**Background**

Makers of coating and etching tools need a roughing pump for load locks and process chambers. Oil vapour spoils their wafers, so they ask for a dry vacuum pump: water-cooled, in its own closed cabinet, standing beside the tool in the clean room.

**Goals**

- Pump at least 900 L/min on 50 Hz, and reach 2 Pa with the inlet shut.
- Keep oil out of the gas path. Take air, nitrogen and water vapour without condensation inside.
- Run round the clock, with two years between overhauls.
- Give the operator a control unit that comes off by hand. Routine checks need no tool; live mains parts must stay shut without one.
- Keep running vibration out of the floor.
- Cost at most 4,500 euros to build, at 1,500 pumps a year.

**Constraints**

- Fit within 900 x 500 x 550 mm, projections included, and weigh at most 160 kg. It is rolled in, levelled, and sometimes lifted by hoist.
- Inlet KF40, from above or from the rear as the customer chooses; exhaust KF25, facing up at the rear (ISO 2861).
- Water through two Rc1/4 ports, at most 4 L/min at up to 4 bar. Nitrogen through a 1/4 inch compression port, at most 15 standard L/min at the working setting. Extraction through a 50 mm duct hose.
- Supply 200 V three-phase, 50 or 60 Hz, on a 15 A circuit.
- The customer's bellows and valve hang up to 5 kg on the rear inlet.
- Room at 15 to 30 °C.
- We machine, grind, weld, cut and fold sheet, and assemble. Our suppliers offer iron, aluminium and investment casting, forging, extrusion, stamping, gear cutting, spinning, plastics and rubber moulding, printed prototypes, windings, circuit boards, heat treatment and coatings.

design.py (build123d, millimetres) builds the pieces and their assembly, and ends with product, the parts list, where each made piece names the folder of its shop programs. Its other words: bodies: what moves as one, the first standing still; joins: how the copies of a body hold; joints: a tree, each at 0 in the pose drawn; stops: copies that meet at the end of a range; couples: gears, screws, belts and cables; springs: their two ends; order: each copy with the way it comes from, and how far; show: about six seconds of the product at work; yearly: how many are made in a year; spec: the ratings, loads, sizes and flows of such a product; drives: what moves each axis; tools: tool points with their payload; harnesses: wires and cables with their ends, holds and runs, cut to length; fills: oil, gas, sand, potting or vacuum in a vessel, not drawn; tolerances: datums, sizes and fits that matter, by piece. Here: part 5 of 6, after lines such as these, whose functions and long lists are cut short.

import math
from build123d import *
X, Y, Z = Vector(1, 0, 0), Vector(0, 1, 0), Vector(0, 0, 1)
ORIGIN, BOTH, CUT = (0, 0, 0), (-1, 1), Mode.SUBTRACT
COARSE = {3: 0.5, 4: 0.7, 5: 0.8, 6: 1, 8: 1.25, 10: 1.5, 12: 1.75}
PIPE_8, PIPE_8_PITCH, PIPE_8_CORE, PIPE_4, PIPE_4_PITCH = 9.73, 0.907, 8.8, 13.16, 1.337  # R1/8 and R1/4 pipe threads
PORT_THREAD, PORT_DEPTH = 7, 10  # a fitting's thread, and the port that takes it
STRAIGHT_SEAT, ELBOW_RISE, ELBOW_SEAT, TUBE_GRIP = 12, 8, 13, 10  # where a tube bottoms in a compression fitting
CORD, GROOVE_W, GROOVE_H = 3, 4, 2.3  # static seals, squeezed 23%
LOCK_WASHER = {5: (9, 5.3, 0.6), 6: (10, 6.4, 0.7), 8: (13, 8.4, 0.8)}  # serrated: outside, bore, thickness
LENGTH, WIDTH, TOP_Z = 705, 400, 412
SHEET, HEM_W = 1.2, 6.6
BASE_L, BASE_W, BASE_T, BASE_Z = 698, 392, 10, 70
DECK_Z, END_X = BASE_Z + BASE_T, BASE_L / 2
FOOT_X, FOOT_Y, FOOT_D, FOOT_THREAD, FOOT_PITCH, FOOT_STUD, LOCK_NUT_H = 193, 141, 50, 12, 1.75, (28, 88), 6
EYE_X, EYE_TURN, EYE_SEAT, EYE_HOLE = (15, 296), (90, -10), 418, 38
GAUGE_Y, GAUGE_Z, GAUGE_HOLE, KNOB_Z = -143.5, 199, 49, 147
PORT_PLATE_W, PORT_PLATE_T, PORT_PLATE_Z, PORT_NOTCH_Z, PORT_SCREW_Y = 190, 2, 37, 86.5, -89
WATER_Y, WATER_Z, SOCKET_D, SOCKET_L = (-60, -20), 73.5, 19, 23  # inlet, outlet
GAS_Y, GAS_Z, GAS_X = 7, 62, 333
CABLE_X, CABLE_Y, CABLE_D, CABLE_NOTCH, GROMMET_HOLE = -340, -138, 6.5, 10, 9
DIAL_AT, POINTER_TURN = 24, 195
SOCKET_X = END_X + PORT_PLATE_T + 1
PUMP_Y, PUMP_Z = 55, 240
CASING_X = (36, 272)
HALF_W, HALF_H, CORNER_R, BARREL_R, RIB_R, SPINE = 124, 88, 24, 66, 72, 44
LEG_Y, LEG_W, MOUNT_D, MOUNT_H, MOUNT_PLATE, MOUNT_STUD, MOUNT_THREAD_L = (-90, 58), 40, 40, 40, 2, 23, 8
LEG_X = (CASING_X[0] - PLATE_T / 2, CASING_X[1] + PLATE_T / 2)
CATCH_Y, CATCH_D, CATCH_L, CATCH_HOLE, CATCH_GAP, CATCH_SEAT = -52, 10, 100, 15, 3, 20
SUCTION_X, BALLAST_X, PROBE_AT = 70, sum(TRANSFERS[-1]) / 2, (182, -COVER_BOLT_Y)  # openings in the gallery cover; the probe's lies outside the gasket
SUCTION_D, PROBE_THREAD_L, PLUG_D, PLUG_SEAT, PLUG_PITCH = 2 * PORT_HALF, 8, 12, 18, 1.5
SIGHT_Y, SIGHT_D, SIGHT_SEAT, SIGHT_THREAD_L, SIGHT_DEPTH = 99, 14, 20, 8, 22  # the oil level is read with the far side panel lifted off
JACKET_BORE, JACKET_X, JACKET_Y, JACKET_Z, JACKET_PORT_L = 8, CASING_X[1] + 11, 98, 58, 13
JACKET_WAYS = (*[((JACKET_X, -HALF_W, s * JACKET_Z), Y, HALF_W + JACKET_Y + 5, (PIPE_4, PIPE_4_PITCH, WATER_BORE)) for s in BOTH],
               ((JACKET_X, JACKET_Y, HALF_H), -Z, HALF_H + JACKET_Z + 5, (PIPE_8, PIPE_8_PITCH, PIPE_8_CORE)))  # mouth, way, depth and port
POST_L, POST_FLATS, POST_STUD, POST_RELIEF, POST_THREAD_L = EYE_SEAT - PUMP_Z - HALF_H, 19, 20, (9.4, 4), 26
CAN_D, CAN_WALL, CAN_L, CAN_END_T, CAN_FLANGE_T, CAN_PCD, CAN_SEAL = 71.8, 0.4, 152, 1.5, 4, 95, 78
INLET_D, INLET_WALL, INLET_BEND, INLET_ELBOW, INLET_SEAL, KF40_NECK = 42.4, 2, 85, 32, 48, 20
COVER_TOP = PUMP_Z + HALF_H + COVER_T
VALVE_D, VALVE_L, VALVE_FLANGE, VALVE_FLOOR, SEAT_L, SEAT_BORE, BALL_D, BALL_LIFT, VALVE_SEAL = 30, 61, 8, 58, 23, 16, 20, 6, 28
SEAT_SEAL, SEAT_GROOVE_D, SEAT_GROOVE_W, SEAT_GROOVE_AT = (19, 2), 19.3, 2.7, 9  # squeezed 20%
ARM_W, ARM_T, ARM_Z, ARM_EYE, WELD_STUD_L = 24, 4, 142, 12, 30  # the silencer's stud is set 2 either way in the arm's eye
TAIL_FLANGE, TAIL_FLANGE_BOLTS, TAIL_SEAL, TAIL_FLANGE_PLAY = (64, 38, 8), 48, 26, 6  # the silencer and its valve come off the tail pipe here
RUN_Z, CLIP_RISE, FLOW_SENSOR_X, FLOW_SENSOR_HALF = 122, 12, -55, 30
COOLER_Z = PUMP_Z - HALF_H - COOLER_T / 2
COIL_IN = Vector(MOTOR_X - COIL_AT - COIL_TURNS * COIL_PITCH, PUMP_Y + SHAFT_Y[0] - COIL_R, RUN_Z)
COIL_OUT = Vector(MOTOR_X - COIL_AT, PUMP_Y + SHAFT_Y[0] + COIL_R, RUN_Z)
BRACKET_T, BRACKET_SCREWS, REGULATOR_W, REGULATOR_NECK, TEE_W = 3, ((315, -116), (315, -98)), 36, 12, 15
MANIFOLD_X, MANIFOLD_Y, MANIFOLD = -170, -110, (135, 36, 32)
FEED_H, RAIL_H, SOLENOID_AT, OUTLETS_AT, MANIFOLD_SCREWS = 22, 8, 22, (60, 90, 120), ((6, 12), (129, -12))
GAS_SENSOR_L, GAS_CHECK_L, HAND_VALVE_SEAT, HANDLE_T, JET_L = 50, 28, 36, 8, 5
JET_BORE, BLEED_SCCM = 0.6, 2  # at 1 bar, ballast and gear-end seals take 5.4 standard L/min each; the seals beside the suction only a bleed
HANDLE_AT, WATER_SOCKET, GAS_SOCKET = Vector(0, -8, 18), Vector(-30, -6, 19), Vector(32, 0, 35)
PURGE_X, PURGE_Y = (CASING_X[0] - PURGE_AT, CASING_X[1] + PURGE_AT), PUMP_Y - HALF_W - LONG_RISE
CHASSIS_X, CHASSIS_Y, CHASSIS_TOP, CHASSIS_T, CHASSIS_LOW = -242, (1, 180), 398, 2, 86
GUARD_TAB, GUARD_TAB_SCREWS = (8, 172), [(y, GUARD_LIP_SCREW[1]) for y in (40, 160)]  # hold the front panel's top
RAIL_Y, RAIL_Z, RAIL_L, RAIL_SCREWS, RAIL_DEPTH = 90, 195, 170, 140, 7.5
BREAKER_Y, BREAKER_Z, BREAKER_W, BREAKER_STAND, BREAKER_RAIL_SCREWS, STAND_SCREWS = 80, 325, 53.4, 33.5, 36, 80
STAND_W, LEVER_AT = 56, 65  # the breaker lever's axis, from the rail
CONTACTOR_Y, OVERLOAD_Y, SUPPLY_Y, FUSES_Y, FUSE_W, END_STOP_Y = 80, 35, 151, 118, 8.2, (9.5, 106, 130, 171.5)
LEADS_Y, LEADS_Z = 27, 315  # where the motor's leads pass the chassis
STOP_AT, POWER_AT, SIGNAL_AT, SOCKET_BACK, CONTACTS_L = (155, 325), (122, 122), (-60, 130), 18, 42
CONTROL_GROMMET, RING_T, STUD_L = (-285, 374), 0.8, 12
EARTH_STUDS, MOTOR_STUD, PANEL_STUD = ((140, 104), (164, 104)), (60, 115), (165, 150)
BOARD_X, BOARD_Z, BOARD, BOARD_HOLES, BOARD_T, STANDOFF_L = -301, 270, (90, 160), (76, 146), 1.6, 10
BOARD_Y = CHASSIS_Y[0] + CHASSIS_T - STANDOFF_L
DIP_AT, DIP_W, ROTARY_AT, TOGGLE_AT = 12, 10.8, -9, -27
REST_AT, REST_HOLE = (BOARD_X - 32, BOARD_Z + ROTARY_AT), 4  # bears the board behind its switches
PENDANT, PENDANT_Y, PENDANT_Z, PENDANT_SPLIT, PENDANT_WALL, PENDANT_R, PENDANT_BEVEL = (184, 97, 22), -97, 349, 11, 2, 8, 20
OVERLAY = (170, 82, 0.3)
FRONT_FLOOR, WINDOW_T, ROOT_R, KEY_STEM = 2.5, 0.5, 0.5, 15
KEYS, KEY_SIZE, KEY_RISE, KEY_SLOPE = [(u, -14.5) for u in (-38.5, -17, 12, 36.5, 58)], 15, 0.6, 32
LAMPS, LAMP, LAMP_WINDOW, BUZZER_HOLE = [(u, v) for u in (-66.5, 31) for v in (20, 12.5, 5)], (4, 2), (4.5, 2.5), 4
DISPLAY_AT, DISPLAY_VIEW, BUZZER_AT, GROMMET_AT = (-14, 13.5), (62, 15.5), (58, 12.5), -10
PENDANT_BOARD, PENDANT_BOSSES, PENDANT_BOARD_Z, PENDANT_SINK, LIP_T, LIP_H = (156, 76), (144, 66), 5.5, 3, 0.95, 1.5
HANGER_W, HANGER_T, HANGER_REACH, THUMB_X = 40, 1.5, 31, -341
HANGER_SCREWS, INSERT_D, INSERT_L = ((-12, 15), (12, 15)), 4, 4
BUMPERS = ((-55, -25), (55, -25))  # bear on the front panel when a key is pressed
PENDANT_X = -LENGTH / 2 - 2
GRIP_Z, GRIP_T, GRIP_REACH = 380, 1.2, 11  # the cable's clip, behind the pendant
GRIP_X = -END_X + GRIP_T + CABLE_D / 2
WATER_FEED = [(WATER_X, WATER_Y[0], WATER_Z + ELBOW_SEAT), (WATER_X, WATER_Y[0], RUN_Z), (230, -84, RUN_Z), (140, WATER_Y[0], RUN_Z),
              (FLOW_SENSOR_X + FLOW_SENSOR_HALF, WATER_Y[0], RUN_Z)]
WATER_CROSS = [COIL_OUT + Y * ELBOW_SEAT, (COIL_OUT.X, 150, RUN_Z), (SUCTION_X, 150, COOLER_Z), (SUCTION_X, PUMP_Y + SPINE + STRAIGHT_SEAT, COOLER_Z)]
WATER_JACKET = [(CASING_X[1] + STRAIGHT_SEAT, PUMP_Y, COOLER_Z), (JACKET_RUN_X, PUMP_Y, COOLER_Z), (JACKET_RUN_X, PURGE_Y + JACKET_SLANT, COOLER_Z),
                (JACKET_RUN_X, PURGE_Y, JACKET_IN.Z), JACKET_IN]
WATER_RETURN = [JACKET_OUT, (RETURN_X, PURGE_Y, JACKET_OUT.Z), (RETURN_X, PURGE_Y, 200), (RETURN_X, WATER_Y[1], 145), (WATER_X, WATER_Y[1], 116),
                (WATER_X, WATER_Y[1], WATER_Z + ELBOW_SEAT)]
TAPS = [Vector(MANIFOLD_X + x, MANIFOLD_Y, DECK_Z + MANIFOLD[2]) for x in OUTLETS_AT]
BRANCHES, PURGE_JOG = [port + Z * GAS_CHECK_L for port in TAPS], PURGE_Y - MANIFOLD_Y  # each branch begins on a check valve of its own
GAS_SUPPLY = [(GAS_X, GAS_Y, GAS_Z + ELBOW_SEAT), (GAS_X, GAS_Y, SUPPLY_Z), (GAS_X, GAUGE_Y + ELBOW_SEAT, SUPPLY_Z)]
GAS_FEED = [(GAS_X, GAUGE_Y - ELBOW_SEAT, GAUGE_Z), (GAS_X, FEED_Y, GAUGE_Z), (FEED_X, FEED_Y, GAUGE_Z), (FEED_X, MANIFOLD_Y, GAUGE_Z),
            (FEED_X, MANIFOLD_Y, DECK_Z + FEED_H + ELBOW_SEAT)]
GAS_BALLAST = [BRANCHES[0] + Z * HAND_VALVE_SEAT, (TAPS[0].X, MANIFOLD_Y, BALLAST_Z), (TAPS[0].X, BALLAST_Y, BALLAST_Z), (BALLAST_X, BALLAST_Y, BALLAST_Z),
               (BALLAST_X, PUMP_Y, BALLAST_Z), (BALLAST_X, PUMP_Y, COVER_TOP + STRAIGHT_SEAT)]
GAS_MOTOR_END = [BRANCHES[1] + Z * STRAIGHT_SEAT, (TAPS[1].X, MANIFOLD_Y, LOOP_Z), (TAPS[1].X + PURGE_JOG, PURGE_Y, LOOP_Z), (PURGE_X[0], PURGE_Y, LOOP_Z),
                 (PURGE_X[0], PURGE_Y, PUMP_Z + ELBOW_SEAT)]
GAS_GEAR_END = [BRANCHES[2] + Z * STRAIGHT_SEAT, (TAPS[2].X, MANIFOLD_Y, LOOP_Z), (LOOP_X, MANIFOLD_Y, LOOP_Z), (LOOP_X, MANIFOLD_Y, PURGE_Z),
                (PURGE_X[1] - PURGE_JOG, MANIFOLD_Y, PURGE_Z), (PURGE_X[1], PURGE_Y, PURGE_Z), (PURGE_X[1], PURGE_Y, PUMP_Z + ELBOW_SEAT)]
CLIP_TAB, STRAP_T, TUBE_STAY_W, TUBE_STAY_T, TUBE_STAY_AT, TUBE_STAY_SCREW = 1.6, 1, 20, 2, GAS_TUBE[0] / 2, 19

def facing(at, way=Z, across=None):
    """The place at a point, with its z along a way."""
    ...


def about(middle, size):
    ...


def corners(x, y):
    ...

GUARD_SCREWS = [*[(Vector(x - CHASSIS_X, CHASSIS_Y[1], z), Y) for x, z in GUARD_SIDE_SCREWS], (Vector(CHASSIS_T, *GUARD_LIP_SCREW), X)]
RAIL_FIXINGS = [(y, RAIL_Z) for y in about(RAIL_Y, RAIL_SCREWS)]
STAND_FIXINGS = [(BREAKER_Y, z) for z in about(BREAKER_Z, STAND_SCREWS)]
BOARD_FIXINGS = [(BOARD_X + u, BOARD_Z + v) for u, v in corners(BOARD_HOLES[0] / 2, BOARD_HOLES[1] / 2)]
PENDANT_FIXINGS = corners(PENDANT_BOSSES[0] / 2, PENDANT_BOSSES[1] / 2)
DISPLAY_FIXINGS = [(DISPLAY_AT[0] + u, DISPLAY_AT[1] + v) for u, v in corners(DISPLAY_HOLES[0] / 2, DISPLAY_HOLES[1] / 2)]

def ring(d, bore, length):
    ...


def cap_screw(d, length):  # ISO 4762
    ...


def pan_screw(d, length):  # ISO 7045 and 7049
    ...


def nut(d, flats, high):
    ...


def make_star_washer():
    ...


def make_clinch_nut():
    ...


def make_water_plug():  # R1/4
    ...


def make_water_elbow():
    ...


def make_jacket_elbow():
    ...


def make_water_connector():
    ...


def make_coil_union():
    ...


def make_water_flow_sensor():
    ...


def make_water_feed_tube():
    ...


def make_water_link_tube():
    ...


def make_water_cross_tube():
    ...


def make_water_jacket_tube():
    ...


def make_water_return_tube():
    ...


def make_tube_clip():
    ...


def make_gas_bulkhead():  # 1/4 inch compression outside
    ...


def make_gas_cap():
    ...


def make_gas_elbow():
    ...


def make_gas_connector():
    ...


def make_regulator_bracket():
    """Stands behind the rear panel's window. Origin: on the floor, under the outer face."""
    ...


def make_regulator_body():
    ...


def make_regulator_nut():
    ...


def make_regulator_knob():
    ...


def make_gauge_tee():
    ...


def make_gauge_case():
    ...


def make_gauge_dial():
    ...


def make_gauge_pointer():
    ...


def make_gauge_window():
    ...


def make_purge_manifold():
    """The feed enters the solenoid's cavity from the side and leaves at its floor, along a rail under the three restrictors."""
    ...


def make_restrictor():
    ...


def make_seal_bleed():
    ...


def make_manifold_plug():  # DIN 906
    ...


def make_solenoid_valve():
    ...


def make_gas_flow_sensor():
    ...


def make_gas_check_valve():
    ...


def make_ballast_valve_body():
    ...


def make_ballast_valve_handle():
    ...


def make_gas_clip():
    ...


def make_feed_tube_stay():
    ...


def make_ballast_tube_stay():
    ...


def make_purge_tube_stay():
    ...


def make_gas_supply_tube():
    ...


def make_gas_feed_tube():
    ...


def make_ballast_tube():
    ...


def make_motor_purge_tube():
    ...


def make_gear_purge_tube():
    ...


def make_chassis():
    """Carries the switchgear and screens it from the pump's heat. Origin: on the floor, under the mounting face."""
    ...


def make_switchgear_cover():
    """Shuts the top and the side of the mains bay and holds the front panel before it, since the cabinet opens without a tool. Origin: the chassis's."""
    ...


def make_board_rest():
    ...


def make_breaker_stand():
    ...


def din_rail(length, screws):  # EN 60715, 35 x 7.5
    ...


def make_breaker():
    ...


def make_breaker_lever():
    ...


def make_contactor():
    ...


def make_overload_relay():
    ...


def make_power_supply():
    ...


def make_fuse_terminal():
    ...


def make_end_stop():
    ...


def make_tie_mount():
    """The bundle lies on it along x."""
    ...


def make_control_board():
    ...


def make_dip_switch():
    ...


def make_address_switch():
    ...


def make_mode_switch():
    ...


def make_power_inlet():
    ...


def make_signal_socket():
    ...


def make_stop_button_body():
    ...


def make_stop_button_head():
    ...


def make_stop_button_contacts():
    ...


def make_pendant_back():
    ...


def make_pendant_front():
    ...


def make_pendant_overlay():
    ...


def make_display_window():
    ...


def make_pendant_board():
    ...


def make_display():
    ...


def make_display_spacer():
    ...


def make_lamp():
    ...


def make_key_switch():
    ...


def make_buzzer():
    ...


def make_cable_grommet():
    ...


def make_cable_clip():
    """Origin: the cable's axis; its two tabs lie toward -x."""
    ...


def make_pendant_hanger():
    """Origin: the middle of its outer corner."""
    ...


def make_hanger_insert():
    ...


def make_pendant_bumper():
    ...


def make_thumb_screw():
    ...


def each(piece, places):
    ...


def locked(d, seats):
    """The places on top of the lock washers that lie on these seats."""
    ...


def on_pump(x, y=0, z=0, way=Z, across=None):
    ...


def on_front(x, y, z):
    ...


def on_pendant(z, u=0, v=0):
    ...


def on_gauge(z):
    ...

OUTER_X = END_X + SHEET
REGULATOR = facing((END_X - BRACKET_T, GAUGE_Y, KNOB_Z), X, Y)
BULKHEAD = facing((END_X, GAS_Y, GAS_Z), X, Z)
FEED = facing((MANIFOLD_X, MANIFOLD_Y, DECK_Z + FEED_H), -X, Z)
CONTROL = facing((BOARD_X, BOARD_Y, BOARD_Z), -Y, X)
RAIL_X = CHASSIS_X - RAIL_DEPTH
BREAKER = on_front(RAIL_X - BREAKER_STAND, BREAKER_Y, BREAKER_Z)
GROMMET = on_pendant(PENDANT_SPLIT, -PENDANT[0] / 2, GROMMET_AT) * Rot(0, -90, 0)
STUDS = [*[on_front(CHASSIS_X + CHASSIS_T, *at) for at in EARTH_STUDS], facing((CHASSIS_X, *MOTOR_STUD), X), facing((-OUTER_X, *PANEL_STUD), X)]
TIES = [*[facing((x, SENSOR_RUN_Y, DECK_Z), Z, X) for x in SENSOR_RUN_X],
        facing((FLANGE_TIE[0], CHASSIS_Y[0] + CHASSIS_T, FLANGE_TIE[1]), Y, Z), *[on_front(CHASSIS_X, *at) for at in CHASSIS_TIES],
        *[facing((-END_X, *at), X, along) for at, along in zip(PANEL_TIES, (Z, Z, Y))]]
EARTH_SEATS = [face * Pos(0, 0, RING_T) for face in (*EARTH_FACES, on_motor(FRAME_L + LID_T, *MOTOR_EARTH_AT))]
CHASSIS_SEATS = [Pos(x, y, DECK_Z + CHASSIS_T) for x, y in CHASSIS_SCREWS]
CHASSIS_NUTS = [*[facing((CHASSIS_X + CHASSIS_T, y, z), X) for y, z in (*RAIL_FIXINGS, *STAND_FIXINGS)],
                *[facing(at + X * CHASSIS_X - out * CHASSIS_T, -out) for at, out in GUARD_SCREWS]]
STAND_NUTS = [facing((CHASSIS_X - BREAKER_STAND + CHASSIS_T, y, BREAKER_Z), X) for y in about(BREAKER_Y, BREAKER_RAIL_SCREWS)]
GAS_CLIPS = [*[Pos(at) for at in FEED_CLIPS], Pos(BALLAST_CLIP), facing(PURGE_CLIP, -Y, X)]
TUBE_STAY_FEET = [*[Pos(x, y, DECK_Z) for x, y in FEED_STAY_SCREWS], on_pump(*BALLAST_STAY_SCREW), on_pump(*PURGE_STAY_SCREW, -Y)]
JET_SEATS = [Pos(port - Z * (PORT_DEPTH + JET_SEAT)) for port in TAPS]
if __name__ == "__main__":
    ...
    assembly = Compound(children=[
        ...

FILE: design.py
        *each(make_water_plug(), [facing((SOCKET_X, y, WATER_Z), X) for y in WATER_Y]),  # Water plug
        *each(make_water_elbow(), [facing((SOCKET_X - SOCKET_L, y, WATER_Z), -X, Z) for y in WATER_Y]),  # Water elbow
        *each(make_coil_union(), [facing(COIL_IN, Z, X), facing(COIL_OUT, Z, Y)]),  # Coil union
        *each(make_water_connector(), [facing((SUCTION_X, PUMP_Y + SPINE, COOLER_Z), Y), facing((CASING_X[1], PUMP_Y, COOLER_Z), X)]),  # Water connector
        Pos(FLOW_SENSOR_X, COIL_IN.Y, RUN_Z) * make_water_flow_sensor(),  # Water flow sensor-1
        Pos(WATER_FEED[0]) * make_water_feed_tube(),  # Water feed tube-1
        facing(COIL_IN + X * ELBOW_SEAT, X) * make_water_link_tube(),  # Water link tube-1
        Pos(WATER_CROSS[0]) * make_water_cross_tube(),  # Water cross tube-1
        *each(make_jacket_elbow(), [on_pump(*mouth, -Y, X) for mouth, *_ in JACKET_WAYS[:2]]),  # Jacket elbow
        on_pump(JACKET_X, JACKET_Y, HALF_H) * make_manifold_plug(),  # Jacket plug-1
        Pos(WATER_JACKET[0]) * make_water_jacket_tube(),  # Water jacket tube-1
        Pos(WATER_RETURN[0]) * make_water_return_tube(),  # Water return tube-1
        Pos(LEG_X[0], WATER_Y[0], RUN_Z) * make_tube_clip(),  # Tube clip-1
        facing((LEG_X[0], PUMP_Y + LEG_Y[0] - LEG_W / 2 - CLIP_TAB, RUN_Z + CLIP_RISE), -Y) * cap_screw(5, 10),  # Clip screw-1

        BULKHEAD * make_gas_bulkhead(),  # Gas bulkhead-1
        BULKHEAD * Pos(0, 0, PORT_PLATE_T) * nut(11.1, 16, 4.5),  # Bulkhead nut-1
        BULKHEAD * Pos(0, 0, 10) * make_gas_cap(),  # Gas cap-1
        Pos(END_X, 0, 0) * make_regulator_bracket(),  # Regulator bracket-1
        *each(cap_screw(5, 10), [Pos(x, y, DECK_Z + BRACKET_T) for x, y in BRACKET_SCREWS]),  # Bracket screw
        REGULATOR * make_regulator_body(),  # Regulator body-1
        REGULATOR * Pos(0, 0, BRACKET_T) * make_regulator_nut(),  # Regulator nut-1
        REGULATOR * Pos(0, 0, REGULATOR_NECK) * make_regulator_knob(),  # Regulator knob-1
        Pos(GAS_X, GAUGE_Y, KNOB_Z + REGULATOR_W / 2) * make_gauge_tee(),  # Gauge tee-1
        on_gauge(0) * make_gauge_case(),  # Gauge case-1
        on_gauge(DIAL_AT) * make_gauge_dial(),  # Gauge dial-1
        on_gauge(DIAL_AT + 1.6) * Rot(0, 0, POINTER_TURN) * make_gauge_pointer(),  # Gauge pointer-1
        on_gauge(DIAL_AT + 3.5) * make_gauge_window(),  # Gauge window-1
        Pos(MANIFOLD_X, MANIFOLD_Y, DECK_Z) * make_purge_manifold(),  # Purge manifold-1
        *each(cap_screw(5, 40), [Pos(MANIFOLD_X + u, MANIFOLD_Y + v, TAPS[0].Z) for u, v in MANIFOLD_SCREWS]),  # Manifold screw
        facing((MANIFOLD_X + MANIFOLD[0], MANIFOLD_Y, DECK_Z + RAIL_H), X) * make_manifold_plug(),  # Manifold plug-1
        *each(make_restrictor(), JET_SEATS[::2]),  # Restrictor
        JET_SEATS[1] * make_seal_bleed(),  # Seal bleed-1
        Pos(MANIFOLD_X + SOLENOID_AT, MANIFOLD_Y, TAPS[0].Z) * make_solenoid_valve(),  # Solenoid valve-1
        FEED * make_gas_flow_sensor(),  # Gas flow sensor-1
        FEED * Pos(0, 0, GAS_SENSOR_L) * make_gas_check_valve(),  # Gas check valve-1
        *each(make_gas_check_valve(), [Pos(port) for port in TAPS]),  # Branch check valve
        Pos(BRANCHES[0]) * make_ballast_valve_body(),  # Ballast valve body-1
        facing(BRANCHES[0] + HANDLE_AT, -Y, Z) * make_ballast_valve_handle(),  # Ballast valve handle-1
        facing((GAS_X, GAUGE_Y, KNOB_Z - REGULATOR_W / 2), -Z, Y) * make_gas_elbow(),  # Gas elbow-1
        FEED * Pos(0, 0, GAS_SENSOR_L + GAS_CHECK_L) * make_gas_elbow(),  # Gas elbow-2
        *each(make_gas_elbow(), [on_pump(x, -HALF_W, 0, -Y, Z) for x in PURGE_X]),  # Gas elbow
        *each(make_gas_connector(), [Pos(BRANCHES[1]), Pos(BRANCHES[2]), Pos(BALLAST_X, PUMP_Y, COVER_TOP)]),  # Gas connector
        Pos(GAS_SUPPLY[0]) * make_gas_supply_tube(),  # Gas supply tube-1
        Pos(GAS_FEED[0]) * make_gas_feed_tube(),  # Gas feed tube-1
        Pos(GAS_BALLAST[0]) * make_ballast_tube(),  # Ballast tube-1
        Pos(GAS_MOTOR_END[0]) * make_motor_purge_tube(),  # Motor purge tube-1
        Pos(GAS_GEAR_END[0]) * make_gear_purge_tube(),  # Gear purge tube-1
        *each(make_feed_tube_stay(), GAS_CLIPS[:2]),  # Feed tube stay
        GAS_CLIPS[2] * make_ballast_tube_stay(),  # Ballast tube stay-1
        GAS_CLIPS[3] * make_purge_tube_stay(),  # Purge tube stay-1
        *each(cap_screw(5, 10), [foot * Pos(0, 0, TUBE_STAY_T) for foot in TUBE_STAY_FEET]),  # Tube stay screw
        *each(make_gas_clip(), GAS_CLIPS),  # Gas clip
        *each(cap_screw(5, 10), [clip * facing((0, TUBE_STAY_AT - STRAP_T, CLIP_RISE), -Y) for clip in GAS_CLIPS]),  # Gas clip screw
        *each(nut(5, 8, 4.7), [clip * facing((0, TUBE_STAY_AT + TUBE_STAY_T, CLIP_RISE), Y) for clip in GAS_CLIPS]),  # Gas clip nut

        Pos(CHASSIS_X, 0, 0) * make_chassis(),  # Chassis-1
        *each(ring(*LOCK_WASHER[5]), CHASSIS_SEATS),  # Chassis lock washer
        *each(cap_screw(5, 10), locked(5, CHASSIS_SEATS)),  # Chassis screw
        *each(make_clinch_nut(), CHASSIS_NUTS),  # Chassis nut
        *each(make_clinch_nut(), STAND_NUTS),  # Stand nut
        Pos(CHASSIS_X, 0, 0) * make_switchgear_cover(),  # Switchgear cover-1
        *each(pan_screw(4, 6), [facing(at + X * CHASSIS_X + out * SHEET, out) for at, out in GUARD_SCREWS]),  # Switchgear cover screw
        *each(make_clinch_nut(), [facing((SHEET - END_X, *at), X) for at in GUARD_TAB_SCREWS]),  # Switchgear cover nut
        *each(pan_screw(4, 8), [on_front(-OUTER_X, *at) for at in GUARD_TAB_SCREWS]),  # Panel screw
        on_front(CHASSIS_X, RAIL_Y, RAIL_Z) * din_rail(RAIL_L, RAIL_SCREWS),  # Mounting rail-1
        on_front(CHASSIS_X, BREAKER_Y, BREAKER_Z) * make_breaker_stand(),  # Breaker stand-1
        BREAKER * Pos(0, 0, -RAIL_DEPTH) * din_rail(STAND_W, BREAKER_RAIL_SCREWS),  # Breaker rail-1
        *each(pan_screw(4, 6), [on_front(CHASSIS_X - 1, y, z) for y, z in RAIL_FIXINGS] + [BREAKER * Pos(u, 0, 1 - RAIL_DEPTH) for u in about(0, BREAKER_RAIL_SCREWS)]),  # Rail screw
        *each(pan_screw(4, 8), [on_front(CHASSIS_X - CHASSIS_T, y, z) for y, z in STAND_FIXINGS]),  # Stand screw
        BREAKER * make_breaker(),  # Breaker-1
        BREAKER * Pos(0, 0, LEVER_AT) * make_breaker_lever(),  # Breaker lever-1
        on_front(RAIL_X, CONTACTOR_Y, RAIL_Z) * make_contactor(),  # Contactor-1
        on_front(RAIL_X, OVERLOAD_Y, RAIL_Z) * make_overload_relay(),  # Overload relay-1
        on_front(RAIL_X, SUPPLY_Y, RAIL_Z) * make_power_supply(),  # Power supply-1
        *each(make_fuse_terminal(), [on_front(RAIL_X, y, RAIL_Z) for y in about(FUSES_Y, FUSE_W)]),  # Fuse terminal
        *each(make_end_stop(), [on_front(RAIL_X, y, RAIL_Z) for y in END_STOP_Y]),  # End stop
        *each(ring(5, 0, STUD_L), STUDS),  # Earth stud
        facing((-END_X, *PANEL_STUD), X) * make_star_washer(),  # Earth star washer-1
        *each(ring(*LOCK_WASHER[5]), EARTH_SEATS),  # Earth lock washer
        *each(nut(5, 8, 4.7), locked(5, EARTH_SEATS[:-1])),  # Earth nut
        *each(cap_screw(5, 8), locked(5, EARTH_SEATS[-1:])),  # Earth screw
        *each(make_tie_mount(), TIES),  # Tie mount
        *each(ring(4.2, 3, STANDOFF_L), [facing((x, BOARD_Y + STANDOFF_L, z), -Y) for x, z in BOARD_FIXINGS]),  # Board standoff
        facing((REST_AT[0], CHASSIS_Y[0], REST_AT[1]), -Y) * make_board_rest(),  # Board rest-1
        CONTROL * make_control_board(),  # Control board-1
        *each(pan_screw(3, 6), [facing((x, BOARD_Y - BOARD_T, z), -Y) for x, z in BOARD_FIXINGS]),  # Board screw
        CONTROL * Pos(-BOARD[0] / 2, DIP_AT, BOARD_T) * make_dip_switch(),  # Dip switch-1
        CONTROL * Pos(-BOARD[0] / 2, ROTARY_AT, BOARD_T) * make_address_switch(),  # Address switch-1
        CONTROL * Pos(-BOARD[0] / 2, TOGGLE_AT, BOARD_T) * make_mode_switch(),  # Mode switch-1
        on_front(-OUTER_X, *POWER_AT) * make_power_inlet(),  # Power inlet-1
        facing((-END_X, *POWER_AT), X) * nut(30, 36, 5),  # Power inlet nut-1
        on_front(-OUTER_X, *SIGNAL_AT) * make_signal_socket(),  # Signal socket-1
        facing((-END_X, *SIGNAL_AT), X) * nut(20, 24, 4),  # Signal socket nut-1
        on_front(-OUTER_X, *STOP_AT) * make_stop_button_body(),  # Stop button body-1
        on_front(-OUTER_X, *STOP_AT) * make_stop_button_head(),  # Stop button head-1
        facing((-END_X, *STOP_AT), X, Y) * make_stop_button_contacts(),  # Stop button contacts-1

        Pos(PENDANT_X, PENDANT_Y, TOP_Z + HANGER_T) * make_pendant_hanger(),  # Pendant hanger-1
        Pos(THUMB_X, PENDANT_Y, TOP_Z + HANGER_T) * make_thumb_screw(),  # Thumb screw-1
        *each(pan_screw(3, 5), [on_pendant(-HANGER_T, *at) * Rot(180, 0, 0) for at in HANGER_SCREWS]),  # Hanger screw
        *each(make_hanger_insert(), [on_pendant(0, *at) * Rot(180, 0, 0) for at in HANGER_SCREWS]),  # Hanger insert
        *each(make_pendant_bumper(), [on_pendant(0, *at) for at in BUMPERS]),  # Pendant bumper
        on_pendant(0) * make_pendant_back(),  # Pendant back-1
        on_pendant(0) * make_pendant_front(),  # Pendant front-1
        *each(pan_screw(2.9, 13), [on_pendant(PENDANT_SINK, *at) * Rot(180, 0, 0) for at in PENDANT_FIXINGS]),  # Pendant screw
        on_pendant(PENDANT[2] - OVERLAY[2]) * make_pendant_overlay(),  # Pendant overlay-1
        on_pendant(PENDANT[2] - OVERLAY[2] - WINDOW_T, *DISPLAY_AT) * make_display_window(),  # Display window-1
        on_pendant(PENDANT_BOARD_Z) * make_pendant_board(),  # Pendant board-1
        on_pendant(PENDANT_BOARD_Z + BOARD_T, *DISPLAY_AT) * make_display(),  # Display-1
        *each(make_display_spacer(), [on_pendant(PENDANT_BOARD_Z + BOARD_T, *at) for at in DISPLAY_FIXINGS]),  # Display spacer
        *each(make_lamp(), [on_pendant(PENDANT_BOARD_Z + BOARD_T, *at) for at in LAMPS]),  # Lamp
        *each(make_key_switch(), [on_pendant(PENDANT_BOARD_Z + BOARD_T, *at) for at in KEYS]),  # Key switch
        on_pendant(PENDANT_BOARD_Z + BOARD_T, *BUZZER_AT) * make_buzzer(),  # Buzzer-1
        GROMMET * make_cable_grommet(),  # Cable grommet-1
        on_front(CHASSIS_X, LEADS_Y, LEADS_Z) * make_cable_grommet(),  # Cable grommet-2
        facing((CONTROL_GROMMET[0], CHASSIS_Y[0], CONTROL_GROMMET[1]), -Y) * make_cable_grommet(),  # Cable grommet-3
        facing((-OUTER_X, CABLE_Y + GRIP_REACH, GRIP_Z), X) * ring(4, 0, 10),  # Clip stud-1
        Pos(GRIP_X, CABLE_Y, GRIP_Z) * make_cable_clip(),  # Cable clip-1
        facing((2 * GRIP_T - END_X, CABLE_Y + GRIP_REACH, GRIP_Z), X, Z) * nut(4, 7, 3.2),  # Clip nut-1
    ])


# ======== Product
CABINET, STAINLESS, IRON, YELLOW_ZINC = "#c9c9c4 paint", "stainless steel", "#8d9094 paint", "#b39c66 zinc steel"
PHOSPHATED, VARNISHED = "blackened steel", "#6e6250 steel"
SS301, SS304, SS316 = "stainless spring steel 301", "stainless steel 304", "stainless steel 316L"
DC01, S235, DUCTILE = "steel DC01", "mild steel S235", "ductile iron GJS-600"


def made(material, finish, *names, **words):
    return {name: {"folder": name.lower().replace(" ", "_"), "material": material, "finish": finish, **words} for name in names}


def stock(size, *names, **words):
    return {name: {"bought": size, **words} for name in names}


def unit(what, material, finish, grams, *threads):
    return {"bought": what, "material": material, "finish": finish, "grams": grams, **({"threads": threads} if threads else {})}


def lock_washers(d, grams, *uses, material="spring steel", finish="zinc steel"):
    return {f"{use} lock washer": unit(f"serrated lock washer M{d}, {LOCK_WASHER[d][0]} outside, {finish}", material, finish, grams) for use in uses}


def male(d, pitch, begin, end):
    return {"male": True, "d": d, "pitch": pitch, "from": (0, 0, begin), "to": (0, 0, end)}


def female(d, pitch, mouth, way, depth):
    return {"male": False, "d": d, "pitch": pitch, "from": mouth, "to": Vector(mouth) + way * depth}


def copies(name, last, first=1):
    return [f"{name}-{i}" for i in range(first, last + 1)]


def joined(how, one, *others):
    return [[other, one, how] for other in others]


def put(names, way=None, travel=60, **words):
    return {"put": [names] if isinstance(names, str) else names, **({"from": way, "travel": travel} if way is not None else {}), **words}


def aside(name, steps, way=None, travel=60, **words):
    return [{"group": name, "steps": steps}, put(f"@{name}", way, travel, **words)]


def joint(name, kind, place, on="frame", **words):
    return {"name": name, "type": kind, "on": on, "moves": name, "at": place.position, "axis": place.z_axis.direction, **words}


CASTOR = "swivel castor with side brake, 50 x 21 nylon, plate 60 x 60, 60 kg"
FOOT = "levelling foot, fixed base M12 x 60, base 50, 300 kg"
MOUNT = "rubber buffer mount 40 x 40 M8, stud 23 mm and tapped hole, chloroprene 70 Shore A"
OPEN_BEARING = "hybrid ball bearing 6205, 25 x 52 x 15, P5, clearance C3, silicon nitride balls, open"
GREASED_BEARING = "hybrid ball bearing 6205, 25 x 52 x 15, P5, clearance C4, silicon nitride balls, two shields, filled with perfluoropolyether vacuum grease"
KF_CLAMP, KF_RING = "KF40 spring band clip, pressed stainless, M5 swing bolt with plastic wing nut", "centering ring KF40, stainless with FKM O-ring"
GAUGE, REDUCER = "back-entry pressure gauge 43, 0 to 4 bar, R1/8", "panel pressure regulator Rc1/8, 0.2 to 2 bar"
HAND_VALVE, MAIN_BREAKER = "mini ball valve R1/8 to 6 mm tube", "earth-leakage circuit breaker 3-pole 15 A 200 V"
STOP_BUTTON, POWER_INLET, SIGNAL_SOCKET = "emergency stop button 22 mm, 2 NC", "circular power inlet 4-pole 250 V 20 A", "circular signal socket 8-pole 24 V"
R8, R4 = male(PIPE_8, PIPE_8_PITCH, 0, -PORT_THREAD), male(PIPE_4, PIPE_4_PITCH, 0, -PORT_THREAD)
FOUR = range(1, 5)

PIECES = {
    **made(S235, CABINET, "Base plate", threads=[female(FOOT_THREAD, FOOT_PITCH, (x, y, 0), Z, BASE_T) for x, y in corners(FOOT_X, FOOT_Y)]),
    **made(S235, CABINET, "Corner lug", "Vent stub", "Port plate", "Port plate tab", "Regulator bracket"),
    **made(DC01, CABINET, "Skirt", "Side panel", "Rear panel", "Front panel", "Top cover", "Vent flange", "Vent blank", "Ballast guard", "Sight guard"),
    **made("steel C45", YELLOW_ZINC, "Lifting post", threads=[male(12, 1.75, -POST_RELIEF[1], -POST_STUD)]),
    **made(DUCTILE, "nickel", "Lower casing", "Upper casing", "Drive rotor", "Driven rotor"),
    **made(DUCTILE, "nickel", "Motor end plate", threads=[female(12, 1.75, (EYE_X[0], 0, HALF_H), -Z, 24)]),
    **made(DUCTILE, "nickel", "Gear end plate", threads=[female(12, 1.75, (EYE_X[1], 0, HALF_H), -Z, 24)]),
    **made("cast iron GJL-300", IRON, "Gear cover", "Motor adapter"),
    **made("case-hardening steel 16MnCr5", PHOSPHATED, "Drive gear", "Driven gear"),  # flanks ground after hardening; ISO 1328 grade 5 in pitch and run-out, 6 in profile
    **made("stainless steel 440C", STAINLESS, "Seal sleeve"),
    **made("steel C45", PHOSPHATED, "Timing hub", "Shaft cap", "Motor spacer"),
    **made(S235, PHOSPHATED, "Bearing retainer", "Oil slinger"),
    **made("aluminium A356", "aluminium", "Motor frame"),
    **made("aluminium 5052-H32", "aluminium", "Motor lid"),
    # 40% IACS; with end rings of twice the usual section it has the 0.9 ohm of a cage in pure aluminium
    **made("aluminium A356", "aluminium", "Motor rotor cage"),
    **made("electrical steel M400-50A", "blackened steel", "Motor rotor core"),
    **made("electrical steel M400-50A", VARNISHED, "Stator core"),
    **made("copper winding", "copper", "Stator winding"),

    **made("cast epoxy", "#5a3420 plastic", "Stator potting"),
    **made("nickel alloy 625", STAINLESS, "Can tube"),
    **made(SS316, STAINLESS, "Can end", "Can flange"),
    **made(SS304, STAINLESS, "Gallery cover", "Interstage cooler", "Cooling coil", "Inlet riser", "Riser cap", "Rear inlet stub", "Inlet flange", "Inlet branch",
           "Inlet foot flange", "Inlet stay", "Valve body", "Valve seat", "Valve spring", "Silencer shell", "Silencer cap", "Silencer arm",
           "Silencer baffle", "Transmitter boss", "Silencer spout", "Silencer flange", "Tail flange", "Tail pipe", "Tail pipe stay", "Exhaust flange", "Water socket",
           "Water link tube", "Water cross tube", "Gas supply tube", "Gas feed tube", "Ballast tube", "Motor purge tube", "Gear purge tube", "Pendant hanger"),
    **made("aluminium 6061-T6", "aluminium", "Purge manifold"),
    **made("galvanised steel DX51D", "zinc steel", "Chassis", "Switchgear cover", "Breaker stand", "Feed tube stay", "Ballast tube stay"),
    **made("FR4", "green plastic", "Control board", "Pendant board"),
    **made("ABS", "#d6d6c8 plastic", "Pendant back", "Pendant front"),
    **made("PET", "#2c3866 plastic", "Pendant overlay"),
    **made("PC", "clear", "Display window"),
    **made("rubber FKM", "black rubber", "Gallery gasket", "Cooler gasket"),
    **made("PFA", "white plastic", "Water feed tube", "Water return tube"),
    **made(SS304, STAINLESS, "Water jacket tube"),
    **made("galvanised steel DX51D", "zinc steel", "Purge tube stay"),

    # Screws in metal that have no lock washer or lock nut go in with medium thread lock; pipe threads with sealant
    **stock("ISO7045 M4x8", "Skirt screw", "Panel screw", "Port plate screw", "Stand screw", finish=STAINLESS),
    **stock("ISO7045 M4x6", "Rail screw", "Switchgear cover screw", "Guard screw", finish=STAINLESS),
    **stock("ISO7045 M4x5", "Vent screw", finish=STAINLESS),  # no longer: the gear cover stands 3.4 behind those in the rear panel
    **stock("ISO7045 M3x6", "Board screw"),
    **stock("ISO7045 M3x5", "Hanger screw"),
    **stock("TAPPING 2.9x13", "Pendant screw"),
    **stock("ISO4017 M5x12", "Strap bolt", finish=STAINLESS),
    **stock("ISO4017 M6x12", "Castor bolt", "Stay bolt"),
    **stock("ISO4017 M6x16", "Valve bolt", "Silencer bolt", "Tail bolt", finish=STAINLESS),
    **stock("ISO4017 M8x20", "Mount bolt", "Shaft bolt", "Motor bolt"),
    **stock("ISO4762 M4x10", "Can screw"),
    **stock("ISO4762 M5x10", "Clip screw", "Bracket screw", "Chassis screw", "Tube stay screw", "Gas clip screw"),
    **stock("ISO4762 M5x8", "Earth screw"),
    **stock("ISO4762 M5x16", "Motor lid screw", "Timing screw"),
    **stock("ISO4762 M5x40", "Manifold screw"),
    **stock("ISO4762 M6x20", "Gallery screw", "Gear cover screw"),
    **stock("ISO4762 M6x25", "Adapter screw"),
    **stock("ISO4762 M6x30", "Inlet screw"),
    **stock("ISO4762 M6x35", "Cooler screw"),
    **stock("ISO4762 M8x30", "Casing screw"),
    **stock("ISO4762 M8x40", "Plate screw"),
    **stock("ISO10642 M5x12", "Retainer screw"),
    **stock("ISO4035 M12", "Foot lock nut"),
    **stock("ISO2338 8x20", "Casing dowel", "Plate dowel", "Adapter dowel"),
    **stock("ISO4032 M4", "Clip nut"),
    **stock("ISO4032 M5", "Earth nut", "Gas clip nut", "Strap nut"),
    **stock("ISO4032 M8", "Silencer nut", finish=STAINLESS),
    **stock(f"ISO4032 M{CATCH_D}", "Catch lock nut"),
    **stock("STUD M4x10", "Clip stud"),
    **stock(f"STUD M5x{STUD_L}", "Earth stud"),
    **stock("CLINCH M4", "Clinch nut", "Chassis nut", "Stand nut", "Switchgear cover nut", "Guard nut"),
    **stock("INSERT M3x4", "Hanger insert"),
    **stock("FOOT 10x4", "Pendant bumper"),
    **stock("STANDOFF M3x10", "Board standoff"),
    **stock("GLAND M16", "Motor gland"),
    **stock("GLAND M12", "Thermostat gland"),
    **stock(f"ORING {CAN_SEAL}x{CORD}", "Can O-ring", material="rubber FKM"),
    **stock(f"ORING {INLET_SEAL}x{CORD}", "Inlet O-ring", material="rubber FKM"),
    **stock(f"ORING {VALVE_SEAL}x{CORD}", "Valve O-ring", material="rubber FKM"),
    **stock(f"ORING {TAIL_SEAL}x{CORD}", "Tail O-ring", material="rubber FKM"),
    **stock(f"ORING {SEAT_SEAL[0]}x{SEAT_SEAL[1]}", "Seat O-ring", material="rubber FKM"),
    **lock_washers(5, 0.2, "Timing", "Earth", "Chassis"),
    **lock_washers(6, 0.25, "Stay", "Castor"),
    **lock_washers(8, 0.5, "Shaft", "Motor"),
    **lock_washers(5, 0.2, "Strap", material=SS301, finish=STAINLESS),
    **lock_washers(6, 0.25, "Silencer", "Valve", "Tail", material=SS301, finish=STAINLESS),

    "Castor plate": unit(CASTOR, "zinc steel", "zinc steel", 86),
    "Castor fork": unit(CASTOR, "zinc steel", "zinc steel", 111),
    "Castor wheel": unit(CASTOR, "PA6", "black plastic", 36),
    "Castor pedal": unit(CASTOR, "zinc steel", "zinc steel", 26),
    "Foot stud": unit(FOOT, "zinc steel", "zinc steel", 85, male(FOOT_THREAD, FOOT_PITCH, *FOOT_STUD)),
    "Foot pad": unit(FOOT, "PA6-GF30", "black plastic", 28),
    "Mount base": unit(MOUNT, "zinc steel", "zinc steel", 28, female(8, 1.25, ORIGIN, Z, MOUNT_THREAD_L)),
    "Mount rubber": unit(MOUNT, "rubber CR", "black rubber", 52),
    "Mount top": unit(MOUNT, "zinc steel", "zinc steel", 28, male(8, 1.25, MOUNT_H, MOUNT_H + MOUNT_STUD)),
    "Mount lock washer": unit("wedge-locking washer pair M8, DIN 25201", "steel", "zinc steel", 1.5),
    "Catch bolt": unit(f"hex flange bolt M{CATCH_D} x {CATCH_L}, class 8.8, zinc plated, DIN 6921", "steel", "zinc steel", 80, male(CATCH_D, COARSE[CATCH_D], 26 - CATCH_L, -CATCH_L)),
    "Panel peg": unit("self-clinching pilot pin 4 x 8", SS304, STAINLESS, 1),
    "Push latch": unit("nylon push-pull panel latch for a 6 mm hole", "PA6", "white plastic", 1),
    "Eye bolt": unit("eye bolt JIS B 1168 M12, 220 kg", "steel", YELLOW_ZINC, 115, male(12, 1.75, 0, -22)),
    "Thumb screw": unit("knurled thumb screw M4 x 8, head 13", SS304, "chrome", 11, male(4, 0.7, 0, -8)),
    "Split cord": unit("FKM sealing cord 3 mm, cut 237 long", "rubber FKM", "black rubber", 3),
    "End O-ring": unit("O-ring 175 x 3 FKM", "rubber FKM", "black rubber", 7),
    "Lip seal": unit("rotary shaft seal 30 x 47 x 7, PTFE lip", "PTFE", "black plastic", 16),
    "Bearing inner ring": unit(OPEN_BEARING, "bearing steel 100Cr6", "steel", 45),
    "Bearing outer ring": unit(OPEN_BEARING, "bearing steel 100Cr6", "steel", 70),
    "Greased bearing inner ring": unit(GREASED_BEARING, "bearing steel 100Cr6", "steel", 45),
    "Greased bearing outer ring": unit(GREASED_BEARING, "bearing steel 100Cr6", "steel", 78),
    "Wave washer": {**unit("wave spring washer for bearing 6205, 51.6 x 43.5 x 0.6, 100 N", "spring steel", "steel", 3), "flexible": True},
    "Rotor shim": unit("ground shim ring 25 x 32 x 0.5, graded in steps of 0.02", "steel", "steel", 1),
    "Bearing shim": unit("ground shim ring 42 x 52 x 0.54, graded in steps of 0.02", "steel", "steel", 3),
    "Gear key": unit("parallel key DIN 6885 A 6 x 6 x 14", "steel C45", "steel", 4),
    "Motor key": unit("parallel key DIN 6885 A 6 x 6 x 40", "steel C45", "steel", 11),
    "Oil plug": unit("screw plug DIN 908 M12 x 1.5 with FKM seal", SS304, STAINLESS, 14, male(PLUG_D, PLUG_PITCH, 0, -12)),
    "Sight glass": unit("oil sight glass M14 x 1.5 with FKM seal", "glass", "clear", 6, male(SIGHT_D, PLUG_PITCH, 0, -SIGHT_THREAD_L)),
    "Temperature probe": unit("screw-in Pt100 temperature sensor M6, with leads", SS304, STAINLESS, 9, male(6, 1, 0, -PROBE_THREAD_L)),
    "Winding thermostat": unit("bimetal thermostat for windings, 130 C, normally closed, 250 V 2.5 A, with leads", "PPS-GF40", "white plastic", 1),
    "Centring ring": unit(KF_RING, SS304, STAINLESS, 6),
    "Centring seal": unit(KF_RING, "rubber FKM", "black rubber", 5),
    "Inlet blank": unit("KF blank flange KF40, stainless", SS304, STAINLESS, 77),
    "Clamp body": {**unit(KF_CLAMP, SS301, "chrome", 38), "flexible": True},
    "Clamp bolt": unit(KF_CLAMP, SS304, STAINLESS, 7, {"male": True, "d": 5, "pitch": 0.8, "from": (0, 10, 0), "to": (0, 40, 0)}),
    "Wing nut": unit(KF_CLAMP, "PA6-GF30", "#b0282c plastic", 7, female(5, 0.8, ORIGIN, Z, 16)),
    "Inlet elbow": unit("butt-weld elbow 42.4 x 2, 90 degrees, short radius", SS304, STAINLESS, 101),
    "Exhaust elbow": unit("butt-weld elbow 25.4 x 1.5, 90 degrees, short radius", SS304, STAINLESS, 36),
    "Tail pipe strap": unit("one-hole pipe strap 25.4 mm, stainless", SS304, STAINLESS, 15),
    "Silencer stud": unit(f"weld stud M8 x {WELD_STUD_L}, ISO 13918 PT, stainless", SS304, STAINLESS, 10, male(8, COARSE[8], 2, WELD_STUD_L)),
    "Silencer washer": unit("large washer ISO 7094 M8, 28 x 3, stainless", SS304, STAINLESS, 13),
    "Valve ball": unit(f"PTFE ball {BALL_D} mm", "PTFE", "white plastic", 9),
    "Pressure transmitter": unit("pressure transmitter G1/4, 0 to 1 bar, 4-20 mA, M12", SS304, STAINLESS, 64, male(PIPE_4, PIPE_4_PITCH, 0, -12)),
    "Water plug": unit("hexagon plug R1/4, stainless", SS304, STAINLESS, 16, R4),  # for transport, as is the gas cap
    "Water elbow": unit("compression elbow 8 mm x R1/4, stainless", SS316, STAINLESS, 42, R4),
    "Jacket elbow": unit("compression elbow 8 mm x R1/4, long, stainless", SS316, STAINLESS, 49, R4),
    "Jacket plug": unit("taper plug DIN 906 R1/8", SS304, STAINLESS, 3, R8),
    "Water connector": unit("compression connector 8 mm x R1/4, stainless", SS316, STAINLESS, 30, R4),
    "Coil union": unit("compression union elbow 8 mm, stainless", SS316, STAINLESS, 46),
    "Water flow sensor": unit("water flow sensor 1 to 10 L/min, 24 V, 4-20 mA, M8 socket, 8 mm compression ends", "PPS-GF40", "black plastic", 110),
    "Tube clip": unit("P-clip 8 mm, stainless", SS304, STAINLESS, 5),
    "Gas clip": unit("one-hole tube strap 6 mm, stainless", SS304, STAINLESS, 3),
    "Gas bulkhead": unit("bulkhead elbow 1/4 in x 6 mm, stainless", SS316, STAINLESS, 48, male(11.1, 1.27, 0, 20)),
    "Bulkhead nut": unit("bulkhead lock nut 7/16-20", SS316, STAINLESS, 5, female(11.1, 1.27, ORIGIN, Z, 4.5)),
    "Gas cap": unit("compression plug 1/4 in, stainless", SS316, STAINLESS, 11, female(11.1, 1.27, ORIGIN, Z, 10)),
    "Gas elbow": unit("compression elbow 6 mm x R1/8, long, stainless", SS316, STAINLESS, 44, R8),
    "Gas connector": unit("compression connector 6 mm x R1/8, stainless", SS316, STAINLESS, 24, R8),
    "Regulator body": unit(REDUCER, "aluminium", "aluminium", 130, male(30, 1.5, 0, REGULATOR_NECK),
                           *[female(PIPE_8, PIPE_8_PITCH, (0, s * REGULATOR_W / 2, GAS_X - END_X + BRACKET_T), Y * -s, PORT_DEPTH) for s in BOTH]),
    "Regulator knob": unit(REDUCER, "acetal (POM)", "#c01820 plastic", 12),
    "Regulator nut": unit("panel nut M30 x 1.5", "acetal (POM)", "black plastic", 4, female(30, 1.5, ORIGIN, Z, 7)),
    "Gauge tee": unit("gauge tee R1/8, Rc1/8 and 6 mm tube, stainless", SS316, STAINLESS, 60, R8,
                      female(PIPE_8, PIPE_8_PITCH, (TEE_W / 2, 0, GAUGE_Z - KNOB_Z - REGULATOR_W / 2), -X, 6)),
    "Gauge case": unit(GAUGE, SS304, STAINLESS, 70, male(PIPE_8, PIPE_8_PITCH, 0, -5)),
    "Gauge dial": unit(GAUGE, "aluminium", "white paint", 2),
    "Gauge pointer": unit(GAUGE, "aluminium", "black paint", 0.2),
    "Gauge window": unit(GAUGE, "glass", "clear", 3),
    "Restrictor": unit(f"calibrated screw-in orifice M4 x 5, {JET_BORE} mm, stainless", SS304, STAINLESS, 0.4, male(4, 0.7, 0, -JET_L)),
    "Seal bleed": unit(f"calibrated porous-metal flow restrictor M4 x 5, {BLEED_SCCM} sccm, stainless", SS316, STAINLESS, 0.4, male(4, 0.7, 0, -JET_L)),
    "Manifold plug": unit("taper plug DIN 906 R1/8", SS304, STAINLESS, 3, R8),
    "Solenoid valve": unit("cartridge solenoid valve 2/2, normally shut, 24 V 4 W, M12 x 1, with leads", "PA6-GF30", "black plastic", 110, male(12, 1, 0, -6)),
    "Gas flow sensor": unit("nitrogen flow sensor 0 to 25 L/min, 24 V, 4-20 mA, M8 socket, R1/8", "PPS-GF40", "grey plastic", 55, R8, female(PIPE_8, PIPE_8_PITCH, (0, 0, GAS_SENSOR_L), -Z, PORT_DEPTH)),
    "Gas check valve": unit("in-line check valve R1/8, stainless", SS316, STAINLESS, 30, R8, female(PIPE_8, PIPE_8_PITCH, (0, 0, GAS_CHECK_L), -Z, PORT_DEPTH)),
    "Branch check valve": unit("in-line check valve R1/8, inlet at the stud, opens at 0.03 bar, stainless", SS316, STAINLESS, 30, R8,
                               female(PIPE_8, PIPE_8_PITCH, (0, 0, GAS_CHECK_L), -Z, PORT_DEPTH)),
    "Ballast valve body": unit(HAND_VALVE, SS316, STAINLESS, 65, R8),
    "Ballast valve handle": unit(HAND_VALVE, "PA6", "black plastic", 2),
    "Mounting rail": unit(f"top-hat rail EN 60715 35 x 7.5, {RAIL_L} long", "zinc steel", "zinc steel", 56),
    "Breaker rail": unit(f"top-hat rail EN 60715 35 x 7.5, {STAND_W} long", "zinc steel", "zinc steel", 20),
    "Breaker": unit(MAIN_BREAKER, "PA6-GF30 V0", "light grey plastic", 330),
    "Breaker lever": unit(MAIN_BREAKER, "PA6-GF30 V0", "black plastic", 8),
    "Contactor": unit("contactor 3-pole 12 A, coil 24 V DC", "PA6-GF30 V0", "dark grey plastic", 300),
    "Overload relay": unit("electronic overload relay 3 to 12 A with reverse-phase trip and 4-20 mA current signal", "PA6-GF30 V0", "light grey plastic", 150),
    "Power supply": unit("rail power supply 200 V to 24 V 36 W", "PC V0", "dark grey plastic", 120),
    "Fuse terminal": unit("fuse terminal for 35 mm rail with a 5 x 20 fuse, 2 A slow, 250 V", "PA6 V0", "grey plastic", 18),
    "End stop": unit("snap-on end stop for 35 mm rail", "PA6 V0", "grey plastic", 6),
    "Tie mount": unit("self-adhesive cable tie mount 19 x 19", "PA6", "white plastic", 1),
    "Earth star washer": unit("toothed washer DIN 6797 A 5.3", "spring steel", "zinc steel", 0.2),
    "Board rest": unit("nylon snap-in board rest 8 high, for a 4 mm hole", "PA6 V0", "white plastic", 0.3),
    "Dip switch": unit("piano DIP switch 8-way", "PBT-GF30", "grey plastic", 2),
    "Address switch": unit("rotary code switch 10 mm, right angle", "PBT-GF30", "black plastic", 1),
    "Mode switch": unit("miniature toggle switch, right angle, for boards", "PBT-GF30", "chrome", 4),
    "Power inlet": unit(POWER_INLET, "aluminium", "#4d5240 paint", 55, male(30, 1.5, 0, -SOCKET_BACK)),
    "Power inlet nut": unit("jam nut M30 x 1.5", "aluminium", "aluminium", 6, female(30, 1.5, ORIGIN, Z, 5)),
    "Signal socket": unit(SIGNAL_SOCKET, "zinc", "nickel", 28, male(20, 1, 0, -SOCKET_BACK)),
    "Signal socket nut": unit("jam nut M20 x 1", "brass", "nickel", 6, female(20, 1, ORIGIN, Z, 4)),
    "Stop button body": unit(STOP_BUTTON, "PA6 V0", "yellow plastic", 14, male(22, 1, 0, -16)),
    "Stop button head": unit(STOP_BUTTON, "PA6 V0", "red plastic", 14),
    "Stop button contacts": unit(STOP_BUTTON, "PA6 V0", "black plastic", 25, female(22, 1, ORIGIN, Z, 16)),
    "Display": unit("character LCD module 1602, 16 x 2, 80 x 36, 5 V", "glass", "#4f6a52 plastic", 32),
    "Display spacer": unit("nylon snap-in board spacer 3.7 high, for 2.5 mm holes", "PA6", "white plastic", 0.1),
    "Lamp": unit("rectangular LED 2 x 4 on a spacer", "acrylic", "dark grey plastic", 0.2),
    "Key switch": unit("tact switch 6 x 6 x 15", "PA6", "black plastic", 0.4),
    "Buzzer": unit("magnetic buzzer 12 x 9.5, 5 V", "PBT-GF30", "black plastic", 2),
    "Cable clip": unit("nylon P-clip for 6.5 mm cable, M4", "PA6", "white plastic", 1),
    "Cable grommet": unit("rubber grommet 6.5 x 9 x 2", "rubber", "#d6d6c8 plastic", 1),
}

JOINS = [
    *joined("weld", "Base plate-1", *copies("Corner lug", 4)),  # MIG fillets on the lugs' inside; the can is laser-welded, and the rest TIG
    *joined("weld", "Vent flange-1", "Vent stub-1"),
    *joined("weld", "Port plate-1", "Port plate tab-1", *copies("Water socket", 2)),
    *joined("weld", "Can tube-1", "Can flange-1", "Can end-1"),
    *joined("weld", "Inlet riser-1", "Riser cap-1", "Rear inlet stub-1", "Inlet flange-1", "Inlet branch-1", "Inlet stay-1"),
    *joined("weld", "Rear inlet stub-1", "Inlet flange-2"),
    *joined("weld", "Inlet elbow-1", "Inlet branch-1", "Inlet foot flange-1"),
    *joined("weld", "Silencer shell-1", *copies("Silencer cap", 2), *copies("Silencer baffle", 2), "Valve body-1", "Transmitter boss-1", "Silencer spout-1"),
    *joined("weld", "Silencer cap-2", "Silencer stud-1"),
    *joined("weld", "Exhaust elbow-1", "Silencer spout-1", "Silencer flange-1"),
    *joined("weld", "Tail pipe-1", "Tail flange-1"),
    *joined("weld", "Exhaust elbow-2", "Tail pipe-1", "Exhaust flange-1"),
    *joined("press", "Skirt-1", *copies("Panel peg", 2)),
    *joined("press", "Skirt-2", *copies("Panel peg", 4, 3)),
    *joined("press", "Top cover-1", *copies("Clinch nut", 5)),
    *joined("press", "Rear panel-1", *copies("Clinch nut", 9, 6), *copies("Guard nut", 8, 5)),
    *joined("press", "Front panel-1", "Clip stud-1", "Earth stud-4", *copies("Guard nut", 4)),
    *joined("press", "Chassis-1", *copies("Board standoff", 4), *copies("Earth stud", 3), *copies("Chassis nut", 7)),
    *joined("press", "Breaker stand-1", *copies("Stand nut", 2)),
    *joined("press", "Switchgear cover-1", *copies("Switchgear cover nut", 2)),
    *joined("press", "Pendant back-1", *copies("Hanger insert", 2)),  # knurled, and melted in
    *joined("press", "Lower casing-1", *copies("Casing dowel", 2), *copies("Plate dowel", 4)),
    *joined("press", "Motor end plate-1", *copies("Adapter dowel", 2), *copies("Lip seal", 2)),
    *joined("press", "Gear end plate-1", *copies("Lip seal", 4, 3)),
    *joined("press", "Drive rotor-1", "Bearing inner ring-1", "Greased bearing inner ring-1", "Seal sleeve-1", "Seal sleeve-3"),
    *joined("press", "Driven rotor-1", "Bearing inner ring-2", "Greased bearing inner ring-2", "Seal sleeve-2", "Seal sleeve-4"),
    *joined("press", "Motor frame-1", "Stator core-1"),  # shrunk in
    *joined("overmould", "Cooling coil-1", "Motor frame-1"),  # cast round it
    *joined("overmould", "Motor rotor core-1", "Motor rotor cage-1"),  # die-cast through it
    *joined("glue", "Stator core-1", "Stator winding-1", "Stator potting-1"),  # wound in epoxy-coated slots, then potted
    *joined("glue", "Stator winding-1", "Winding thermostat-1"),  # laced in, then potted
    *joined("glue", "Pendant front-1", "Pendant overlay-1", "Display window-1"),
    *joined("glue", "Pendant back-1", *copies("Pendant bumper", 2)),
    *joined("glue", "Base plate-1", *copies("Tie mount", 3)),
    *joined("glue", "Chassis-1", *copies("Tie mount", 6, 4)),
    *joined("glue", "Front panel-1", *copies("Tie mount", 9, 7)),
    *joined("crimp", "Gauge case-1", "Gauge window-1"),
    *joined("clamp", "Clamp body-1", "Inlet flange-1", "Inlet blank-1"),
    *joined("snap", "Side panel-1", "Push latch-1", "Push latch-3"),
    *joined("snap", "Side panel-2", "Push latch-2", "Push latch-4"),
    *joined("snap", "Front panel-1", "Push latch-5", "Push latch-6"),
    *joined("snap", "Rear panel-1", "Push latch-7", "Push latch-8"),
    *joined("snap", "Chassis-1", "Board rest-1"),
    *joined("snap", "Breaker rail-1", "Breaker-1"),
    *joined("snap", "Mounting rail-1", "Contactor-1", "Overload relay-1", "Power supply-1", *copies("Fuse terminal", 2), *copies("End stop", 4)),
    *joined("solder", "Control board-1", "Dip switch-1", "Address switch-1", "Mode switch-1"),
    *joined("solder", "Pendant board-1", "Display-1", "Buzzer-1", *copies("Lamp", 6), *copies("Key switch", 5)),
    *joined("snap", "Pendant board-1", *copies("Display spacer", 4)),
    *joined("snap", "Display-1", *copies("Display spacer", 4)),
    # Compression fittings: a nut swages a ferrule on the tube, and can be undone
    *joined("crimp", "Water feed tube-1", "Water elbow-1", "Water flow sensor-1"),
